**Kick-off: waterfall adapter for the overhead fibre raceway**

Installers need to drop fibre patch cords from our overhead raceway into the racks below. Today the cords bend sharply over the raceway's side wall and hang unprotected. We need a waterfall adapter with a corrugated tube. Cords leave the raceway over its wall and run down the tube into the rack. We expect to make 10,000 kits a year.

**Fits to**
- Raceway side wall: 14 mm thick, not to be cut or drilled.
- T-slot along the wall's outside: centre line 15 mm below the top edge, lips 2.5 mm thick and 6.5 mm apart. Behind the lips it is 18 mm high and 6 mm deep. Its ends are usually out of reach.
- Rack: a 55 mm round cable entry, 850 mm below the wall's top edge. The tube must pass through it.

**Must do**
- Carry up to 60 cords of 3 mm, arriving from both directions along the raceway.
- Have no guiding face with a radius under 30 mm.
- Let cords in and out with their plugs on. Plugs are up to 12 mm across.
- Bear a 30 N pull on the tube, downwards or outwards at its top, also while open for work on the cords.
- Fit and come off without tools. Opening it for access takes less than 50 N.
- Leave no loose small parts above live racks when it is taken off.

**Limits**
- 210 mm along the raceway and 220 mm across it, in plan.
- 0.65 kg for the kit.
- Indoors, 0 to 50 °C. Anything that can burn must be self-extinguishing.
- Yellow, like the raceway.

**Maker**
A plastics moulder with a small metal shop. Moulds may have two halves and at most one slide. There is no paint line.

## Design

### What the cords and the pull ask for

Sixty cords of 3 mm have a section of 60 x 7.07 = 424 mm². I want them to fill no more than 40% of the bore, so that single cords can still be drawn out. That needs 1,060 mm², or a bore of about 37 mm. The 55 mm rack entry limits the outside. A 50 mm tube suits both.

The 30 N pull acts well outside the wall, so the adapter tries to tip off the raceway. That moment sizes the mounting. The fibre's radius sizes almost everything else.

### Staying on a wall that can't be drilled

A plain hook over the wall would carry the downward pull. But the kit weighs about 0.52 kg, so an upward knock of just over 5 N would lift it off. I use the T-slot as well.

An apron hangs inside the wall and a 3 mm bracket plate outside it. Two M6 screws sit in the T-slot, 80 mm apart. The bracket has slots that open downwards, 6.6 mm wide at their closed ends, so the adapter is lowered over screws that are already in place.

The tube's axis is 92 mm outside the wall, and the bracket's heel is 15.7 mm below the screws. The downward pull gives 30 x 92 / 15.7 = 176 N, or 88 N a screw. Tightening by hand to 1 N m gives about 1,000 / (0.2 x 6) = 830 N, so the joint stays closed when freshly tightened. The PVC bracket creeps under that force, so the clamping force left after long service at 50 °C must be measured against the 88 N. The outward pull asks for less.

Two ribs tie the bracket to the floor and stop 9 to 13 mm above the screws, which leaves room for fingers at the nuts. Two deeper ribs nearer the middle carry the load down to the heel.

### Screws that enter anywhere and drop nothing

An ordinary bolt would have to slide in from the slot's end, which is out of reach. A hammer head, 15 x 6 x 3 mm, goes in between the lips and is turned across them. Its 6 mm square neck is then drawn back between the lips and can't turn.

The nut is a plastic wing knob on a steel insert. The insert's bare flange bears on the bracket, so the clamping force doesn't pass through the knob. The screw's tip is peened over after the nut is on. The nut backs off 4.2 turns and stops, so it can't drop off the screw. 
With the adapter off and the nut slack, only the slot's depth would limit the screw's play, to 6 - 3 = 3 mm. That is more than the 2 mm length of the neck, so the screw could slip in, turn a quarter and fall out. Running the nut up to the end of the thread would cut the play to 1.5 mm, but a fitter can forget it.

So a spring stands in a 4 mm bore in the back of the head and presses on the slot's back wall. The bore narrows to 3.6 mm at its foot, where the spring's end coils are pressed in. Five working coils of 0.4 mm wire, 3.2 mm in mean diameter, give 81,500 x 0.4⁴ / (8 x 3.2³ x 5) = 1.6 N/mm. The spring is 8.5 mm long when free and 7 mm in the slot, so it holds the neck between the lips with 2.4 N. At the lips' edge that resists tilting with 2.4 x 3.25 = 7.8 N mm, while the weight of screw, nut and knob tilts with about 1.3 N mm. To turn the screw, the fitter pushes it in 2 mm, against 5.6 N.

### Turning the fibre without a tight face

A cord runs along the raceway, rises past a wing, turns between flared side walls and falls over an arched floor. On the fibre's side the wings and flares have a 47 mm radius and the floor 39 mm. Wings with a 65 mm radius would be gentler, but would make the adapter about 217 mm long, over the limit. As drawn it is 185 mm.

### A tube that opens sideways but can't pull out

A closed tube would force every cord to be unplugged and threaded. I slit the tube from end to end. The fitter spreads the edges and presses the cords in.

The tube has 152 rings at 6 mm pitch and is 914 mm long. Its wall is 0.5 mm. A 1 mm wall would add about 150 g and take the kit to about 0.67 kg, over the limit.

A hose clamp would need a tool and would block the slit. Instead a fork in the outlet puts a 1.2 mm lip into one of the tube's own grooves, 2.2 mm under the crest. On its own that isn't safe: a slit tube can lap its edges, shrink and slip through. So a spigot, 44 mm across at its shoulder, stands inside the tube at the lip.

I considered moulding the spigot into the adapter. Then the tube could only go on from below, with its crests forced past the lip. A separate holder solves this: tube and holder are joined first, then slid into the fork from the front.

The holder is also the funnel into the tube, with a 33 mm radius. Its throat is 40.4 mm, so 60 cords fill 424 / 1,282 = 33%. A mouth at the front, 16 mm wide at its foot and over 14 mm at the top, passes a 12 mm plug. Two prongs go through notches in the floor and catch 1.1 mm behind it. An outward pull of 30 N puts 15 / (1.1 x 7) = 2 MPa on each barb. Pinching the prongs frees the holder.

### A cover that carries no load

Screws would hold a cover well, but would add tools or more captive knobs. I use a snap-on hood with 2.5 mm walls. Tongues slide under beads at the top, toes stand on the fork, and two catches snap 1.1 mm behind beads at the outlet.

The catches have 45° holding faces, so a straight pull spreads the skirts. I estimate a skirt's stiffness at 9 N/mm, which gives 10 N sideways. With friction of 0.3 that becomes about 18 N a side, or 37 N in all. The tube hangs from the fork, so it stays put with the cover off.

### Materials and tooling

All the plastic pieces are PVC, specified as self-extinguishing and coloured yellow in the resin: a high-impact grade for the mouldings and a semi-rigid one for the tube.

- **Adapter:** injection moulded. The mould opens vertically, which is why the bracket's slots open downwards. One slide forms the mouth under the wings.
- **Cover:** injection moulded and drawn from the front. One forked slide frees the catches.
- **Holder:** injection moulded in two halves along the tube's axis. The prongs stand out behind the funnel, so no slide is needed.
- **Tube:** extruded, blown into a ribbed mould, then slit. Its flanks slope so that it releases.
- **Screw:** cold headed from C10C steel, neck trimmed, head bored in two steps, thread rolled, zinc plated.
- **Knob:** injection moulded over the insert.

The bought parts are the M6 flanged insert and the screw's spring. Their sizes follow no public standard and must be agreed with the suppliers.

### From bench to raceway

At the factory a nut is run onto each screw, the tip is peened and a spring is pressed into the head. The tube is pushed onto the holder with its slit at the mouth, and both slide into the adapter until the prongs latch.

On site the screws are pushed into the T-slot against their springs and turned a quarter, the adapter is lowered over them and the nuts are tightened. Cords are laid in, and the cover snaps on last.

### Check against the brief

- **Wall and T-slot:** met. The saddle is 15.2 mm at its narrowest for a 14 mm wall, the 15 mm screw head turns in the slot's 18 mm, and nothing is cut.
- **Rack entry:** met. The tube is 50 mm across for a 55 mm entry and ends about 956 mm below the wall's top edge, past the entry at 850 mm.
- **60 cords:** met, at 33% fill in the throat.
- **30 mm radius:** met on the moulded guiding faces, with 33 mm the smallest. How tightly the tube itself can be bent is to be tested.
- **Plugs on:** met at the holder's mouth. Spreading the slit to 12 mm is to be tested.
- **30 N pull:** to be tested. Spread round the back half of the lip, it gives 30 x 3.2 / (82 x 1.2² / 6) = 5 MPa. The lip's ends will see more.
- **No tools:** met. The nuts have wings, the screws are turned in by hand, and the holder and cover snap.
- **Opening under 50 N:** to be tested; estimated at 37 N.
- **No loose small parts:** met by estimate. The springs hold the screws' necks between the lips with 2.4 N even while the nuts are slack. A slack screw that is pushed in with 5.6 N and turned a quarter can still come out, so before release the screws must be tried in the raceway's own slot, also with a hand leaning on the knobs.
- **Plan size:** met, 185 x 196 mm of the 210 x 220 mm allowed.
- **Mass:** met by estimate, 0.52 kg of 0.65 kg.
- **0 to 50 °C:** to be tested. The lip and the clamped bracket at 50 °C matter most.
- **Self-extinguishing, yellow:** the colour is met by the choice of resin. Self-extinguishing is to be tested. Plasticiser and impact modifier can make PVC burn more easily, so each grade needs a flame rating at its thinnest wall, which is 0.5 mm in the tube.
- **10,000 kits a year:** met. Over 250 working days that is 40 kits a day, which single-cavity moulds can supply.

I accept two weak spots. The tube isn't keyed to the holder, so the fitter must turn its slit to the mouth. And when the tube is coiled, one edge of the slit can slip under the other and has to be set straight again.

design.py (build123d, millimetres) builds the pieces and their assembly, and ends with product, the parts list, where each made piece names the folder of its shop programs. Its other words: bodies: what moves as one, the first standing still; joins: how the copies of a body hold; joints: a tree, each at 0 in the pose drawn; after: joints that move first; holds_by: the pair that keeps a setting, or hand, or load; flexible: thin and springy; stops: copies that meet at the end of a range; order: each copy with the way it comes from, and how far; show: about six seconds of the product at work; stands: false if it is held, hung or bolted down; mounted: what a wall, door or bench holds; set: formed after fitting; comes_out: pulls right out; part_of: the larger machine; yearly: how many are made in a year; spec: the ratings, loads, sizes and flows of such a product; tools: tool points with their payload.

FILE: design.py
"""Waterfall adapter for a fibre raceway, with its slit corrugated drop tube."""
from math import hypot, radians, sqrt, tan

from build123d import *


DRAFT, PLAY = 0.5, 0.3
FAR = 150  # reach of cutting bodies

# Adapter: origin on the axis of the arch, the raceway toward +y
WALL = 3
ARCH_R, FLARE_R, WING_R = 36, 44, 44  # floor, side walls and wings keep the fibre above R30
RIM_R, DROP, HALF = 79, 49, 45  # side walls: free edge, straight outlet, outside
SPAN, WING_Z, WING_END, WING_CORNER = 185, 25, 95, 34
APRON_Y, APRON_DROP, APRON_CORNER = 35.8, 25, 4  # hangs inside the raceway's wall
BRACKET_Y, BRACKET_HALF, BRACKET_T = 17, 50, 3  # hangs outside it
SLOT_X, SLOT_W, SLOT_L, SLOT_TAPER = 40, 6.6, 19, 2  # ISO 273 clearance for M6
RIB_X, RIB_T, RIB_Z, GUSSET = 26, 1.6, 4, 4
STAY_X, STAY_T = 9, 1.2  # two deeper ribs take the tube's overhang down to the bracket's heel
BEAD_W, BEAD_H, BEAD_TOP = 6, 1.4, 73  # beads that hold the cover
LIP_T, SEAT_D, RECESS_D, SEAT_CORNER = 1.2, 45.6, 52, 3  # fork across the outlet, for the tube's groove
NOTCH_W, NOTCH_L = 4, 5  # for the holder's prongs

# Cover: same origin
COVER_T, CROWN_R, DOME_HALF, SKIRT, SKIRT_CORNER, OVERRUN = 2.5, 101, 44, 16, 3, 9
CATCH_L, CATCH_H, CATCH_HOLD, CATCH_LEAD = 6, 1.1, 45, 20  # length, depth behind the bead, angles off and on
TONGUE_L, TONGUE_W, TONGUE_H, TONGUE_NOSE = 36, 4.5, 1.6, 7
TOE_X, TOE_T, TOE_H, TOE_L = 38, 1.5, 5, 5

# Tube: origin at its upper end
TUBE_D, ROOT_D, TUBE_T = 50, 44.4, 0.5  # the nearest conduit size (IEC 60423)
PITCH, GROOVE, RINGS, FLANK_RUN = 6, 2, 152, 0.15
CORNER = 0.6  # the small radii of crests and roots are drawn as facets
SLIT = 0.6  # a slitting saw's kerf between edges that butt or lap
TUBE_Y, SEATED_RINGS = -72, 2

# Tube holder: origin at the tube's upper end
HOLDER_T, FUNNEL_R, MOUTH = 2.5, 33, 16  # the funnel keeps the fibre above R30
SPIGOT_D, SPIGOT_T, SPIGOT_L = 44, 1.8, 18  # 0.6 over the tube's bore, which springs onto it
TIP_T, TIP_L = 1, 4
LEG_X, LEG_T, LEG_FRONT = 31, 2, 5
PRONG_L, PRONG_H, PRONG_NOSE, BARB_L, BARB_H = 13, 7, 3, 6, 1.4

# T-screw M6 with a hammer head and square neck after DIN 186 B, and its twist nut
SLOT_LIP, SLOT_DEPTH = 2.5, 6  # the raceway's own T-slot has lips this thick and 6.5 apart, and is this deep behind them
THREAD, THREAD_PITCH, THREAD_L, SCREW_L = 6, 1, 12, 16
HEAD_L, HEAD_W, HEAD_H, NECK_L = 15, 6, 3, 2
PILOT_D, PILOT_L, PEEN_D = 4.6, 3, 7.5
BORE_D, BORE_L, FOOT_L = 4, 4, 1  # in the back of the head; its narrower foot grips the spring
SPRING_D, SPRING_WIRE = 3.6, 0.4
NUT_AF, NUT_H, FLANGE_D, FLANGE_T = 10, 6, 14, 1.5  # a flanged insert M6, moulded into the hub
ANCHOR_D, ANCHOR_L = 8.5, 1  # its groove
HUB_D, HUB_H, HUB_BORE = 18, 7.5, 8.5
KNOB_SPAN, KNOB_H, EAR_L, EAR_T, EAR_ROOT_R = 24, 17, 7.5, 5.5, 1.5

SLOPE = tan(radians(DRAFT))
LEAN, RISE = DROP * SLOPE, 2 * OVERRUN * SLOPE
FLARE_Y = ARCH_R - FLARE_R
OUTLET_HALF = HALF - LEAN - WALL
SHOULDER_R = RIM_R + COVER_T
DOME_R = (DOME_HALF**2 + (CROWN_R - SHOULDER_R) ** 2) / (2 * (CROWN_R - SHOULDER_R))
SKIRT_X = HALF + BEAD_H + PLAY + (sqrt(2) * RIM_R + 2 * OVERRUN) * SLOPE
BEAD_X, BEAD_Y = HALF - LEAN + BEAD_H, BEAD_W - RIM_R - LEAN  # the bead's holding edge at the outlet
FORK_Z = WALL - DROP
SCREW_Z = SLOT_L - SLOT_W / 2 - APRON_DROP
TUBE_L = RINGS * PITCH + GROOVE
TUBE_TOP = LIP_T - DROP + FLANK_RUN + SEATED_RINGS * PITCH
PEEN_H = PILOT_L * (PILOT_D / PEEN_D) ** 2
SPRING_L = BORE_L + SLOT_DEPTH - HEAD_H  # as the slot's back wall presses it
THROAT_R = SPIGOT_D / 2 - SPIGOT_T
HOLDER_BACK, HOLDER_FOOT = -ARCH_R - WALL - LEAN - TUBE_Y, FORK_Z - TUBE_TOP

CENTRED, ABOVE, BELOW = (Align.CENTER, Align.CENTER), (Align.CENTER, Align.MIN), (Align.CENTER, Align.MAX)


def bend_outline(radius, end):
    """Side view of the outlet: up the drop, over the arch and on to y = end."""
    with BuildSketch(mode=Mode.PRIVATE) as outline:
        with BuildLine():
            RadiusArc((-radius, 0), (0, radius), radius)
            Polyline((0, radius), (end, radius), (end, -DROP), (-radius - LEAN, -DROP), (-radius, 0))
        make_face()
    return outline.sketch


# The air round the trough. With grow = 0 it ends on the outer skin, with WALL on the fibre's side.
def before_apron(grow):
    with BuildPart(mode=Mode.PRIVATE) as air:
        with Locations(Location((0, APRON_Y + grow, 0), (DRAFT, 0, 0))):
            Box(4 * FAR, 2 * FAR, 2 * FAR, align=(*BELOW, Align.CENTER))
    return air.part


def beside_walls(grow):
    with BuildPart(mode=Mode.PRIVATE) as air:
        with BuildSketch(Location((HALF, ARCH_R, 0), (DRAFT, DRAFT, 0))):
            with Locations((-grow, grow)):
                RectangleRounded(FAR, 2 * FAR, FLARE_R + grow, align=(Align.MIN, Align.MAX))
        extrude(amount=FAR, both=True)
        mirror(about=Plane.YZ)
    return air.part


def under_floor(grow):
    r = ARCH_R + grow
    with BuildPart(mode=Mode.PRIVATE) as air:
        with BuildSketch(Plane.YZ):
            with BuildLine():
                ThreePointArc((-r, 0), (0, r), (r, 0))
                Polyline((r, 0), (r + WALL, -FAR), (-r - FAR * SLOPE, -FAR), (-r, 0))
            make_face()
        extrude(amount=FAR, both=True)
    return air.part


def above_wings(grow):
    with BuildPart(mode=Mode.PRIVATE) as air:
        with BuildSketch(Location((HALF + RIM_R * SLOPE + 1, 0, WING_Z), (DRAFT, -DRAFT, -DRAFT)) * Rot(X=90)):
            with Locations((-grow, -grow)):
                RectangleRounded(FAR, FAR, WING_R + grow, align=Align.MIN)
        extrude(amount=FAR, both=True)
        mirror(about=Plane.YZ)
    return air.part


def round_trough(grow):
    return ((beside_walls(grow) + under_floor(grow)) & before_apron(grow)) + above_wings(grow)


def ribs(x, thickness, *lower_edge):
    """Two ribs at +-x, from the floor to the bracket."""
    height, root = APRON_DROP + ARCH_R, BRACKET_Y + 1
    with BuildPart(mode=Mode.PRIVATE) as pair:
        with BuildSketch(Plane.XZ):
            with Locations((-x, ARCH_R), (x, ARCH_R)):
                Trapezoid(thickness + 2 * height * SLOPE, height, 90 - DRAFT, rotation=180, align=ABOVE)
        extrude(amount=FAR, both=True)
        with BuildSketch(Plane.YZ):
            Polygon(*lower_edge, (root, -APRON_DROP), (root, FAR), (-FAR, FAR), align=None)
        extrude(amount=FAR, both=True, mode=Mode.INTERSECT)
    return pair.part


def bracket():
    """The slotted plate under the arch, and the ribs that tie it to the floor."""
    face = BRACKET_Y - 1
    with BuildPart(mode=Mode.PRIVATE) as plate:
        add(ribs(RIB_X, RIB_T, (-FAR, RIB_Z), (face - GUSSET, RIB_Z), (face, RIB_Z - GUSSET), (face + 2 * APRON_DROP * SLOPE, -APRON_DROP)))
        add(ribs(STAY_X, STAY_T, (-FAR, -APRON_DROP)))
        with BuildSketch(Plane.XY.offset(-APRON_DROP)):
            with Locations((0, BRACKET_Y)):
                Rectangle(2 * BRACKET_HALF, BRACKET_T, align=ABOVE)
        extrude(amount=APRON_DROP + ARCH_R, taper=-DRAFT)
        with BuildSketch(Plane.XZ):
            with Locations((-SLOT_X, SCREW_Z), (SLOT_X, SCREW_Z)):
                Circle(SLOT_W / 2)
                Trapezoid(SLOT_W + 2 * SLOT_L * tan(radians(SLOT_TAPER)), SLOT_L, 90 - SLOT_TAPER, align=BELOW)
        extrude(amount=-FAR, mode=Mode.SUBTRACT)
        add(under_floor(WALL / 2), mode=Mode.INTERSECT)
    return plate.part


def notches():
    """Two ways through the foot of the floor, for the holder's prongs."""
    with BuildPart(mode=Mode.PRIVATE) as pair:
        with BuildSketch(Plane.XY.offset(FORK_Z + PRONG_H + PLAY)):
            with Locations((LEG_X + LEG_T / 2 + PLAY, 1 - ARCH_R)):
                Rectangle(NOTCH_W, NOTCH_L, align=Align.MAX)
        extrude(amount=-WALL - PRONG_H - 1, taper=-2 * DRAFT)
        mirror(about=Plane.YZ)
    return pair.part


def make_adapter():
    with BuildPart() as adapter:
        # Floor, side walls, wings and apron are one skin; its edges are left square
        with BuildSketch(Plane.YZ) as side:
            add(bend_outline(RIM_R, WING_END))
            fillet(side.vertices().group_by(Axis.X)[-1].sort_by(Axis.Y)[-1], WING_CORNER)
            with Locations((0, -APRON_DROP)):
                Rectangle(FAR, FAR, align=(Align.MIN, Align.MAX), mode=Mode.SUBTRACT)
        extrude(amount=FAR, both=True)
        with BuildSketch(Plane.XZ) as front:
            with Locations((0, WING_Z)):
                Rectangle(SPAN, FAR, align=ABOVE)
                Trapezoid(SPAN, WING_Z + APRON_DROP, 90 - DRAFT, rotation=180, align=ABOVE)
            fillet(front.vertices().group_by(Axis.Y)[0], APRON_CORNER)
            Rectangle(3 * HALF, FAR)
        extrude(amount=FAR, both=True, mode=Mode.INTERSECT)
        add(round_trough(WALL), mode=Mode.INTERSECT)
        add(round_trough(0), mode=Mode.SUBTRACT)
        add(bracket())

        # Beads on the walls' edges, at the outlet and at the top
        with BuildSketch(Plane.YZ):
            add(bend_outline(RIM_R, FAR))
            back = BEAD_W - RIM_R
            Polygon((back - LEAN, -DROP), (FAR, -DROP), (FAR, BEAD_TOP), (back + BEAD_TOP * SLOPE, BEAD_TOP), align=None, mode=Mode.SUBTRACT)
            split(bisect_by=Plane.YZ.offset(FLARE_Y - 1), keep=Keep.BOTTOM)
        add((extrude(amount=FAR, both=True, mode=Mode.PRIVATE) & beside_walls(WALL / 2)) - beside_walls(-BEAD_H))

        # A fork closes the outlet; its lip enters a groove of the tube and carries it
        for thickness, gap in (LIP_T, SEAT_D), (WALL, RECESS_D):
            with BuildSketch(Plane.XY.offset(-DROP)) as fork:
                with Locations((0, -ARCH_R - WALL / 2)):
                    Rectangle(2 * OUTLET_HALF + WALL, RIM_R - ARCH_R - WALL / 2, align=BELOW)
                with Locations((0, TUBE_Y)):
                    Circle(gap / 2, mode=Mode.SUBTRACT)
                    Rectangle(gap, FAR, align=BELOW, mode=Mode.SUBTRACT)
                fillet(fork.vertices().group_by(Axis.Y)[0].sort_by(Axis.X)[1:3], SEAT_CORNER)
            extrude(amount=thickness)
        add(notches(), mode=Mode.SUBTRACT)
    return adapter.part


def between_skirts(inset):
    """The cover's width, which grows toward the raceway for draft."""
    with BuildPart(mode=Mode.PRIVATE) as wedge:
        with BuildSketch():
            with Locations((0, 2 * OVERRUN)):
                Trapezoid(2 * (SKIRT_X + COVER_T - inset), FAR, 90 - DRAFT, rotation=180, align=ABOVE)
        extrude(amount=FAR, both=True)
    return wedge.part


def hood(inset):
    """The cover filled solid: at 0 to its outer skin, at COVER_T to its inner one."""
    with BuildPart(mode=Mode.PRIVATE) as body:
        with BuildSketch(Plane.XZ) as section:
            with Locations((0, CROWN_R - DOME_R)):
                Circle(DOME_R - inset)
            split(bisect_by=Plane.XZ.offset(inset - SHOULDER_R), keep=Keep.BOTTOM)
            with Locations((0, SHOULDER_R - SKIRT)):
                Rectangle(FAR, SKIRT - inset, align=ABOVE)
        revolve(axis=Axis.X, revolution_arc=90)
        extrude(section.sketch, amount=hypot(OVERRUN, RISE), dir=(0, OVERRUN, RISE))
        extrude(section.sketch.rotate(Axis.X, 90), amount=hypot(DROP, LEAN), dir=(0, -LEAN, -DROP))
        add(between_skirts(inset), mode=Mode.INTERSECT)
    return body.part


def catch_outline():
    """Plan of the catch at +x. Its holding ramp lies on the bead's edge, so a pull by hand spreads the skirts."""
    tip, hold, lead = BEAD_X - CATCH_H, tan(radians(CATCH_HOLD)), tan(radians(CATCH_LEAD))
    crest = BEAD_Y + CATCH_H / hold
    return [(SKIRT_X, BEAD_Y - (SKIRT_X - BEAD_X) / hold), (tip, crest), (tip, crest + 0.5), (SKIRT_X, crest + 0.5 + (SKIRT_X - tip) / lead)]


def make_cover():
    with BuildPart() as cover:
        add(hood(0))
        sides = cover.faces().sort_by(Axis.X)
        shoulders = [edge for edge in sides[0].edges() + sides[-1].edges() if hypot((edge @ 0.5).Y, max((edge @ 0.5).Z, 0)) > RIM_R]
        fillet(shoulders, COVER_T)
        add(hood(COVER_T), mode=Mode.SUBTRACT)
        fillet(cover.faces().sort_by(Axis.Z)[0].edges().group_by(Axis.Y)[-1], SKIRT_CORNER)

        with BuildPart(mode=Mode.PRIVATE) as catches:
            # A tongue slides under the bead at the top; its nose and its underside are ramps, so it also snaps in from above
            top, tip = BEAD_TOP - PLAY, SKIRT_X - (2 * OVERRUN - FLARE_Y) * SLOPE - TONGUE_H
            with BuildSketch(Plane.XZ.offset(-FLARE_Y)):
                Polygon((SKIRT_X, top), (tip, top), (tip, top - 0.5), (SKIRT_X, top - TONGUE_W), align=None)
            extrude(amount=TONGUE_L, taper=-DRAFT)
            with BuildSketch(Plane.YZ):
                Polygon((FLARE_Y - 2 * TONGUE_NOSE, top + TONGUE_W), (FLARE_Y, top - TONGUE_W), (FLARE_Y, top + TONGUE_W), align=None)
            extrude(amount=FAR, mode=Mode.SUBTRACT)
            # A catch snaps behind the bead at the outlet
            with BuildSketch(Plane.XY.offset(SKIRT_CORNER - DROP)):
                Polygon(*catch_outline(), align=None)
            extrude(amount=CATCH_L)
            # A toe stands on the fork, so that the cover can neither sink nor tip off its tongues
            with BuildSketch(Plane.XZ.offset(RIM_R - TOE_L)):
                with Locations((TOE_X, FORK_Z + TOE_L * SLOPE)):
                    Rectangle(TOE_T, TOE_H, align=ABOVE)
            toe = extrude(amount=CROWN_R - RIM_R, taper=-DRAFT)
            chamfer(toe.edges().group_by(Axis.Y)[-1].sort_by(Axis.Z)[0], TOE_H / 2)
            mirror(about=Plane.YZ)
            add(hood(COVER_T / 2), mode=Mode.INTERSECT)
        add(catches.part)
    return cover.part


def corrugation(inset):
    """The tube's skin from end to end, radius against height: the outside at 0, the bore at TUBE_T."""
    crest, root = TUBE_D / 2 - inset, ROOT_D / 2 - inset
    foot, head = GROOVE / 2 + inset - FLANK_RUN, GROOVE / 2 + inset + FLANK_RUN
    heel, shoulder = CORNER + inset / 2, CORNER - inset / 2
    rounding = [] if inset else [(crest - shoulder / 3, head + shoulder / 3)]
    flank = [(root, foot - heel), (root + heel, foot), (crest - shoulder, head), *rounding, (crest, head + shoulder)]
    ring = flank + [(r, PITCH - z) for r, z in reversed(flank)]
    return [(root, 0), *[(r, -GROOVE / 2 - k * PITCH - z) for k in range(RINGS) for r, z in ring], (root, -TUBE_L)]


def make_tube():
    with BuildPart() as tube:
        with BuildSketch(Plane.XZ):
            Polygon(*corrugation(TUBE_T), *reversed(corrugation(0)), align=None)
        revolve(axis=Axis.Z)
        # Cords go in sideways through the slit, with their plugs on; the fitter turns it to face the cover
        Box(TUBE_D, SLIT, 3 * TUBE_L, align=(Align.MAX, *CENTRED), mode=Mode.SUBTRACT)
    return tube.part


def under_funnel(inset):
    """All that lies below the funnel: at 0 up to the fibre's face, at HOLDER_T up to its underside."""
    r, rim = FUNNEL_R - inset, THROAT_R + FUNNEL_R
    with BuildPart(mode=Mode.PRIVATE) as body:
        with BuildSketch(Plane.XZ):
            with BuildLine():
                RadiusArc((rim - r, 0), (rim, r), r)
                Polyline((rim, r), (FAR, r), (FAR, -FAR), (0, -FAR), (0, 0), (rim - r, 0))
            make_face()
        revolve(axis=Axis.Z)
    return body.part


def behind_holder():
    """The room behind the funnel and above the prongs, whose noses slope down to find the notches."""
    top, end = HOLDER_FOOT + PRONG_H, HOLDER_BACK + PRONG_L
    with BuildPart(mode=Mode.PRIVATE) as room:
        with BuildSketch(Plane.YZ):
            Polygon((HOLDER_BACK, top), (end - PRONG_NOSE, top), (end + PRONG_NOSE, top - PRONG_NOSE), (FAR, top - PRONG_NOSE),
                    (FAR, top + FAR), (HOLDER_BACK - FAR * SLOPE, top + FAR), align=None)
        extrude(amount=FAR, both=True)
    return room.part


def make_tube_holder():
    with BuildPart() as holder:
        # A funnel leads the cords from the trough's whole width into a spigot, on which the tube can't lap or shrink out of the fork
        rim, tip = THROAT_R + FUNNEL_R, SPIGOT_D / 2 - 2 * SPIGOT_L * SLOPE
        with BuildSketch(Plane.XZ) as section:
            with BuildLine():
                RadiusArc((THROAT_R, 0), (rim, FUNNEL_R), FUNNEL_R)
                Line((rim, FUNNEL_R), (rim, FUNNEL_R - HOLDER_T))
                RadiusArc((THROAT_R + HOLDER_T, 0), (rim, FUNNEL_R - HOLDER_T), FUNNEL_R - HOLDER_T)
                Polyline((THROAT_R + HOLDER_T, 0), (SPIGOT_D / 2, 0), (tip, -SPIGOT_L), (tip - TIP_T, -SPIGOT_L))
                bore = Line((THROAT_R, 0), (THROAT_R + SPIGOT_L * SLOPE, TIP_L - SPIGOT_L))
                RadiusArc(bore @ 1, (tip - TIP_T, -SPIGOT_L), -FUNNEL_R)
            make_face()
            fillet(section.vertices().group_by(Axis.Y)[0], 0.4 * TIP_T)
        revolve(axis=Axis.Z)
        with BuildSketch(Plane.XY.offset(FUNNEL_R)):
            with Locations((0, DOME_R - CROWN_R - TUBE_Y)):
                Circle(DOME_R - COVER_T - PLAY)
                Rectangle(FAR, FAR, align=ABOVE)
            Rectangle(2 * OUTLET_HALF, FAR, mode=Mode.INTERSECT)
        extrude(amount=-FUNNEL_R - SPIGOT_L, taper=DRAFT, mode=Mode.INTERSECT)
        # Cords are laid in through the mouth, behind the tube's slit
        with BuildSketch(Plane.XZ):
            with Locations((0, -SPIGOT_L)):
                Trapezoid(MOUTH, SPIGOT_L + FUNNEL_R, 90 - 2 * DRAFT, align=ABOVE)
        extrude(amount=FAR, mode=Mode.SUBTRACT)

        # Two legs stand on the fork; their prongs latch behind the floor, and are pinched together to free them
        with BuildPart(mode=Mode.PRIVATE) as legs:
            inner, outer, barb, end = LEG_X - LEG_T / 2, LEG_X + LEG_T / 2, HOLDER_BACK + WALL + PLAY, HOLDER_BACK + PRONG_L
            with BuildSketch(Plane.XY.offset(HOLDER_FOOT)):
                Polygon((inner, -LEG_FRONT), (outer, -LEG_FRONT), (outer, barb), (outer + BARB_H, barb), (outer + BARB_H, barb + 1),
                        (outer, barb + BARB_L), (outer, end), (inner, end), align=None)
            extrude(amount=FUNNEL_R - HOLDER_FOOT, taper=-DRAFT)
            mirror(about=Plane.YZ)
            add(under_funnel(HOLDER_T / 2), mode=Mode.INTERSECT)
        add(legs.part)
        add(behind_holder(), mode=Mode.SUBTRACT)
    return holder.part


def make_t_screw(peened=True):
    with BuildPart() as screw:
        # The head enters the T-slot lengthwise and is turned across it; the square neck then lies between the lips
        with BuildSketch():
            Circle(HEAD_L / 2)
            Rectangle(HEAD_W, 2 * HEAD_L, mode=Mode.INTERSECT)
        extrude(amount=HEAD_H)
        Box(HEAD_W, HEAD_W, NECK_L, align=(*CENTRED, Align.MAX))
        Cylinder(THREAD / 2, SCREW_L, align=(*CENTRED, Align.MAX))
        # A spring in the back of the head keeps the neck between the lips while the nut is slack
        with Locations((0, 0, HEAD_H)):
            Cylinder(BORE_D / 2, BORE_L - FOOT_L, align=(*CENTRED, Align.MAX), mode=Mode.SUBTRACT)
            Cylinder(SPRING_D / 2, BORE_L, align=(*CENTRED, Align.MAX), mode=Mode.SUBTRACT)
        # A pilot at the tip is peened over once the nut is on, and keeps it captive
        with Locations((0, 0, -SCREW_L)):
            diameter, length = (PEEN_D, PEEN_H) if peened else (PILOT_D, PILOT_L)
            Cylinder(diameter / 2, length, align=(*CENTRED, Align.MAX))
    return screw.part


def make_twist_nut():
    with BuildPart() as knob:
        # The steel flange stays bare and bears on the bracket, so no clamping force passes through the hub
        with BuildSketch(Plane.XY.offset(FLANGE_T)):
            Circle(HUB_D / 2)
        extrude(amount=HUB_H, taper=2 * DRAFT)
        with BuildSketch(Plane.XY.offset(FLANGE_T)):
            with GridLocations(KNOB_SPAN - EAR_L, 0, 2, 1):
                SlotOverall(EAR_L, EAR_T)
        extrude(amount=KNOB_H, taper=2 * DRAFT)
        hub_top = knob.faces().filter_by(Plane.XY).sort_by(Axis.Z)[1]
        fillet(hub_top.edges().sort_by(SortBy.LENGTH)[:-2], EAR_ROOT_R)  # the ears' roots
        fillet(knob.edges().group_by(Axis.Z)[-1], EAR_T / 4)
        add(make_nut(), mode=Mode.SUBTRACT)
        Hole(HUB_BORE / 2)
    return knob.part


def make_nut():
    with BuildPart() as nut:
        # The hexagon takes the knob's torque; the plastic that fills the groove under it keeps the knob on
        Cylinder(FLANGE_D / 2, FLANGE_T, align=(*CENTRED, Align.MIN))
        Cylinder(ANCHOR_D / 2, NUT_H, align=(*CENTRED, Align.MIN))
        with BuildSketch(Plane.XY.offset(NUT_H)):
            RegularPolygon(NUT_AF / 2, 6, major_radius=False, rotation=30)
        extrude(amount=FLANGE_T + ANCHOR_L - NUT_H)
        Hole(THREAD / 2)
    return nut.part


def make_spring():
    with BuildPart() as spring:
        # The coils are drawn as a plain sleeve, as the threads are drawn as cylinders
        Cylinder(SPRING_D / 2, SPRING_L, align=(*CENTRED, Align.MIN))
        Hole(SPRING_D / 2 - SPRING_WIRE)
    return spring.part


HUNG = Pos(0, 0, TUBE_L - TUBE_TOP)

SEATS = [HUNG * Location((x, BRACKET_Y - (SCREW_Z + APRON_DROP) * SLOPE, SCREW_Z), (90 + DRAFT, 0, 0)) for x in (-SLOT_X, SLOT_X)]
GRIP = BRACKET_T + 2 * (SCREW_Z + APRON_DROP) * SLOPE + SLOT_LIP  # the raceway's lips lie between head and bracket
SLACK = 360 * (SCREW_L - NUT_H - GRIP) / THREAD_PITCH  # until the nut meets the peened tip

if __name__ == "__main__":
    t_screw, twist_nut, hex_nut, spring = make_t_screw(), make_twist_nut(), make_nut(), make_spring()
    assembly = Compound(children=[
        HUNG * make_adapter(),  # Adapter-1
        HUNG * make_cover(),  # Cover-1
        HUNG * Pos(0, TUBE_Y, TUBE_TOP) * make_tube_holder(),  # Tube holder-1
        HUNG * Location((0, TUBE_Y, TUBE_TOP), (0, 0, 90)) * make_tube(),  # Tube-1
        *[seat * Location((0, 0, -GRIP), (180, 0, 0)) * t_screw for seat in SEATS],  # T-screw
        *[seat * Rot(Z=90) * twist_nut for seat in SEATS],  # Twist nut
        *[seat * Rot(Z=90) * hex_nut for seat in SEATS],  # Nut
        *[seat * Location((0, 0, -GRIP), (180, 0, 0)) * Pos(0, 0, HEAD_H - BORE_L) * spring for seat in SEATS],  # Spring
    ])

YELLOW_PVC = {"material": "PVC", "finish": "#f5b800 plastic"}  # self-extinguishing: high-impact in the mouldings, semi-rigid in the tube
SCREW_AXIS = list(SEATS[0].z_axis.direction)
product = {
    "name": "Fibre raceway waterfall adapter with slit corrugated tube",
    "yearly": 10000,
    "part_of": "fibre raceway",
    "stands": False,
    "mounted": ["T-screw-1", "T-screw-2"],

    "pieces": {
        "Adapter": {"folder": "adapter", **YELLOW_PVC},
        "Cover": {"folder": "cover", **YELLOW_PVC},
        "Tube holder": {"folder": "tube_holder", **YELLOW_PVC},
        "Tube": {"folder": "tube", **YELLOW_PVC, "flexible": True},
        "T-screw": {"folder": "t_screw", "material": "cold-heading steel C10C", "finish": "zinc steel", "set": True,
                    "threads": [{"male": True, "d": THREAD, "pitch": THREAD_PITCH, "from": [0, 0, -SCREW_L], "to": [0, 0, THREAD_L - SCREW_L]}]},
        "Twist nut": {"folder": "twist_nut", **YELLOW_PVC},
        "Nut": {"bought": "flanged hexagon mould-in insert M6 with anchor groove, zinc plated", "material": "steel, class 8", "finish": "zinc steel", "grams": 3.3,
                "threads": [{"male": False, "d": THREAD, "pitch": THREAD_PITCH, "from": [0, 0, 0], "to": [0, 0, NUT_H]}]},
        "Spring": {"bought": "compression spring, 8 coils of 0.4 mm wire, 8.5 mm long, end coils to press into a 3.6 mm bore, zinc coated",
                   "material": "spring steel", "finish": "zinc steel", "grams": 0.08},
    },
    "bodies": {"screws": ["T-screw-1", "T-screw-2", "Spring-1", "Spring-2"], "adapter": ["Adapter-1", "Cover-1", "Tube holder-1", "Tube-1"],
               **{f"nut {k}": [f"Twist nut-{k}", f"Nut-{k}"] for k in (1, 2)}},
    "joins": [["Cover-1", "Adapter-1", "snap"], ["Tube holder-1", "Adapter-1", "snap"], ["Tube-1", "Tube holder-1", "clamp"],
              *[[f"Nut-{k}", f"Twist nut-{k}", "overmould"] for k in (1, 2)],
              *[[f"Spring-{k}", f"T-screw-{k}", "press"] for k in (1, 2)]],
    "joints": [
        *[{"name": f"slacken {k}", "type": "screw", "on": "screws", "moves": f"nut {k}", "at": list(seat.position), "axis": SCREW_AXIS,
           "pitch": THREAD_PITCH, "range": [0, SLACK]} for k, seat in enumerate(SEATS, 1)],
        # The tight nuts hold the adapter; once both are slack it is off the screws after SLOT_L, and its tube is out of the rack after TUBE_L
        {"name": "lift", "type": "slide", "on": "screws", "moves": "adapter", "at": list(SEATS[0].position), "axis": [0, 0, 1],
         "range": [0, TUBE_L], "comes_out": True, "holds_by": "hand", "after": {"slacken 1": 360, "slacken 2": 360}}],
    "stops": [{"joint": f"slacken {k}", "at": SLACK, "between": [f"Nut-{k}", f"T-screw-{k}"]} for k in (1, 2)],
    "order": [
        {"put": ["Adapter-1"]},
        {"group": "drop", "steps": [{"put": ["Tube holder-1"]}, {"put": ["Tube-1"], "from": [0, 0, -1], "travel": 25}]},
        {"put": ["@drop"], "from": [0, -1, 0], "travel": 60},
        *[step for k in (1, 2) for step in (
            {"group": f"clamp {k}", "steps": [
                {"put": [f"Nut-{k}"]},
                {"put": [f"Twist nut-{k}"], "from": SCREW_AXIS, "travel": 20},
                {"put": [f"T-screw-{k}"], "from": [-v for v in SCREW_AXIS], "travel": 25},
                {"put": [f"Spring-{k}"], "from": [-v for v in SCREW_AXIS], "travel": 10}]},
            {"put": [f"@clamp {k}"], "from": [0, SLOPE, -1], "travel": 60})],  # on site the adapter is lowered onto them
        {"put": ["Cover-1"], "from": [0, -1, 0], "travel": 100}],
    "show": [
        {"move": {"slacken 1": 3 * 360, "slacken 2": 3 * 360}, "seconds": 1.5},
        {"move": {"lift": 80}, "seconds": 1.5},
        {"move": {"lift": 0}, "seconds": 1.5},
        {"move": {"slacken 1": 0, "slacken 2": 0}, "seconds": 1.5}],
    "spec": {
        "size": [185, 196, 1051], "grams": 520, "watts": 0,
        # Both nuts release it alike, and they stay on their screws
        "swap": {"pull": [0, 0, 1], "grip": "Adapter-1", "release": "slacken 1", "tools": False, "undo": ["Twist nut-1", "Twist nut-2"]},
        "loads": [{"on": "Tube-1", "newtons": 30, "way": [0, 0, -1]}, {"on": "Tube holder-1", "newtons": 30, "way": [0, 0, -1]},
                  {"on": "Tube holder-1", "newtons": 30, "way": [0, -1, 0]}]},
}
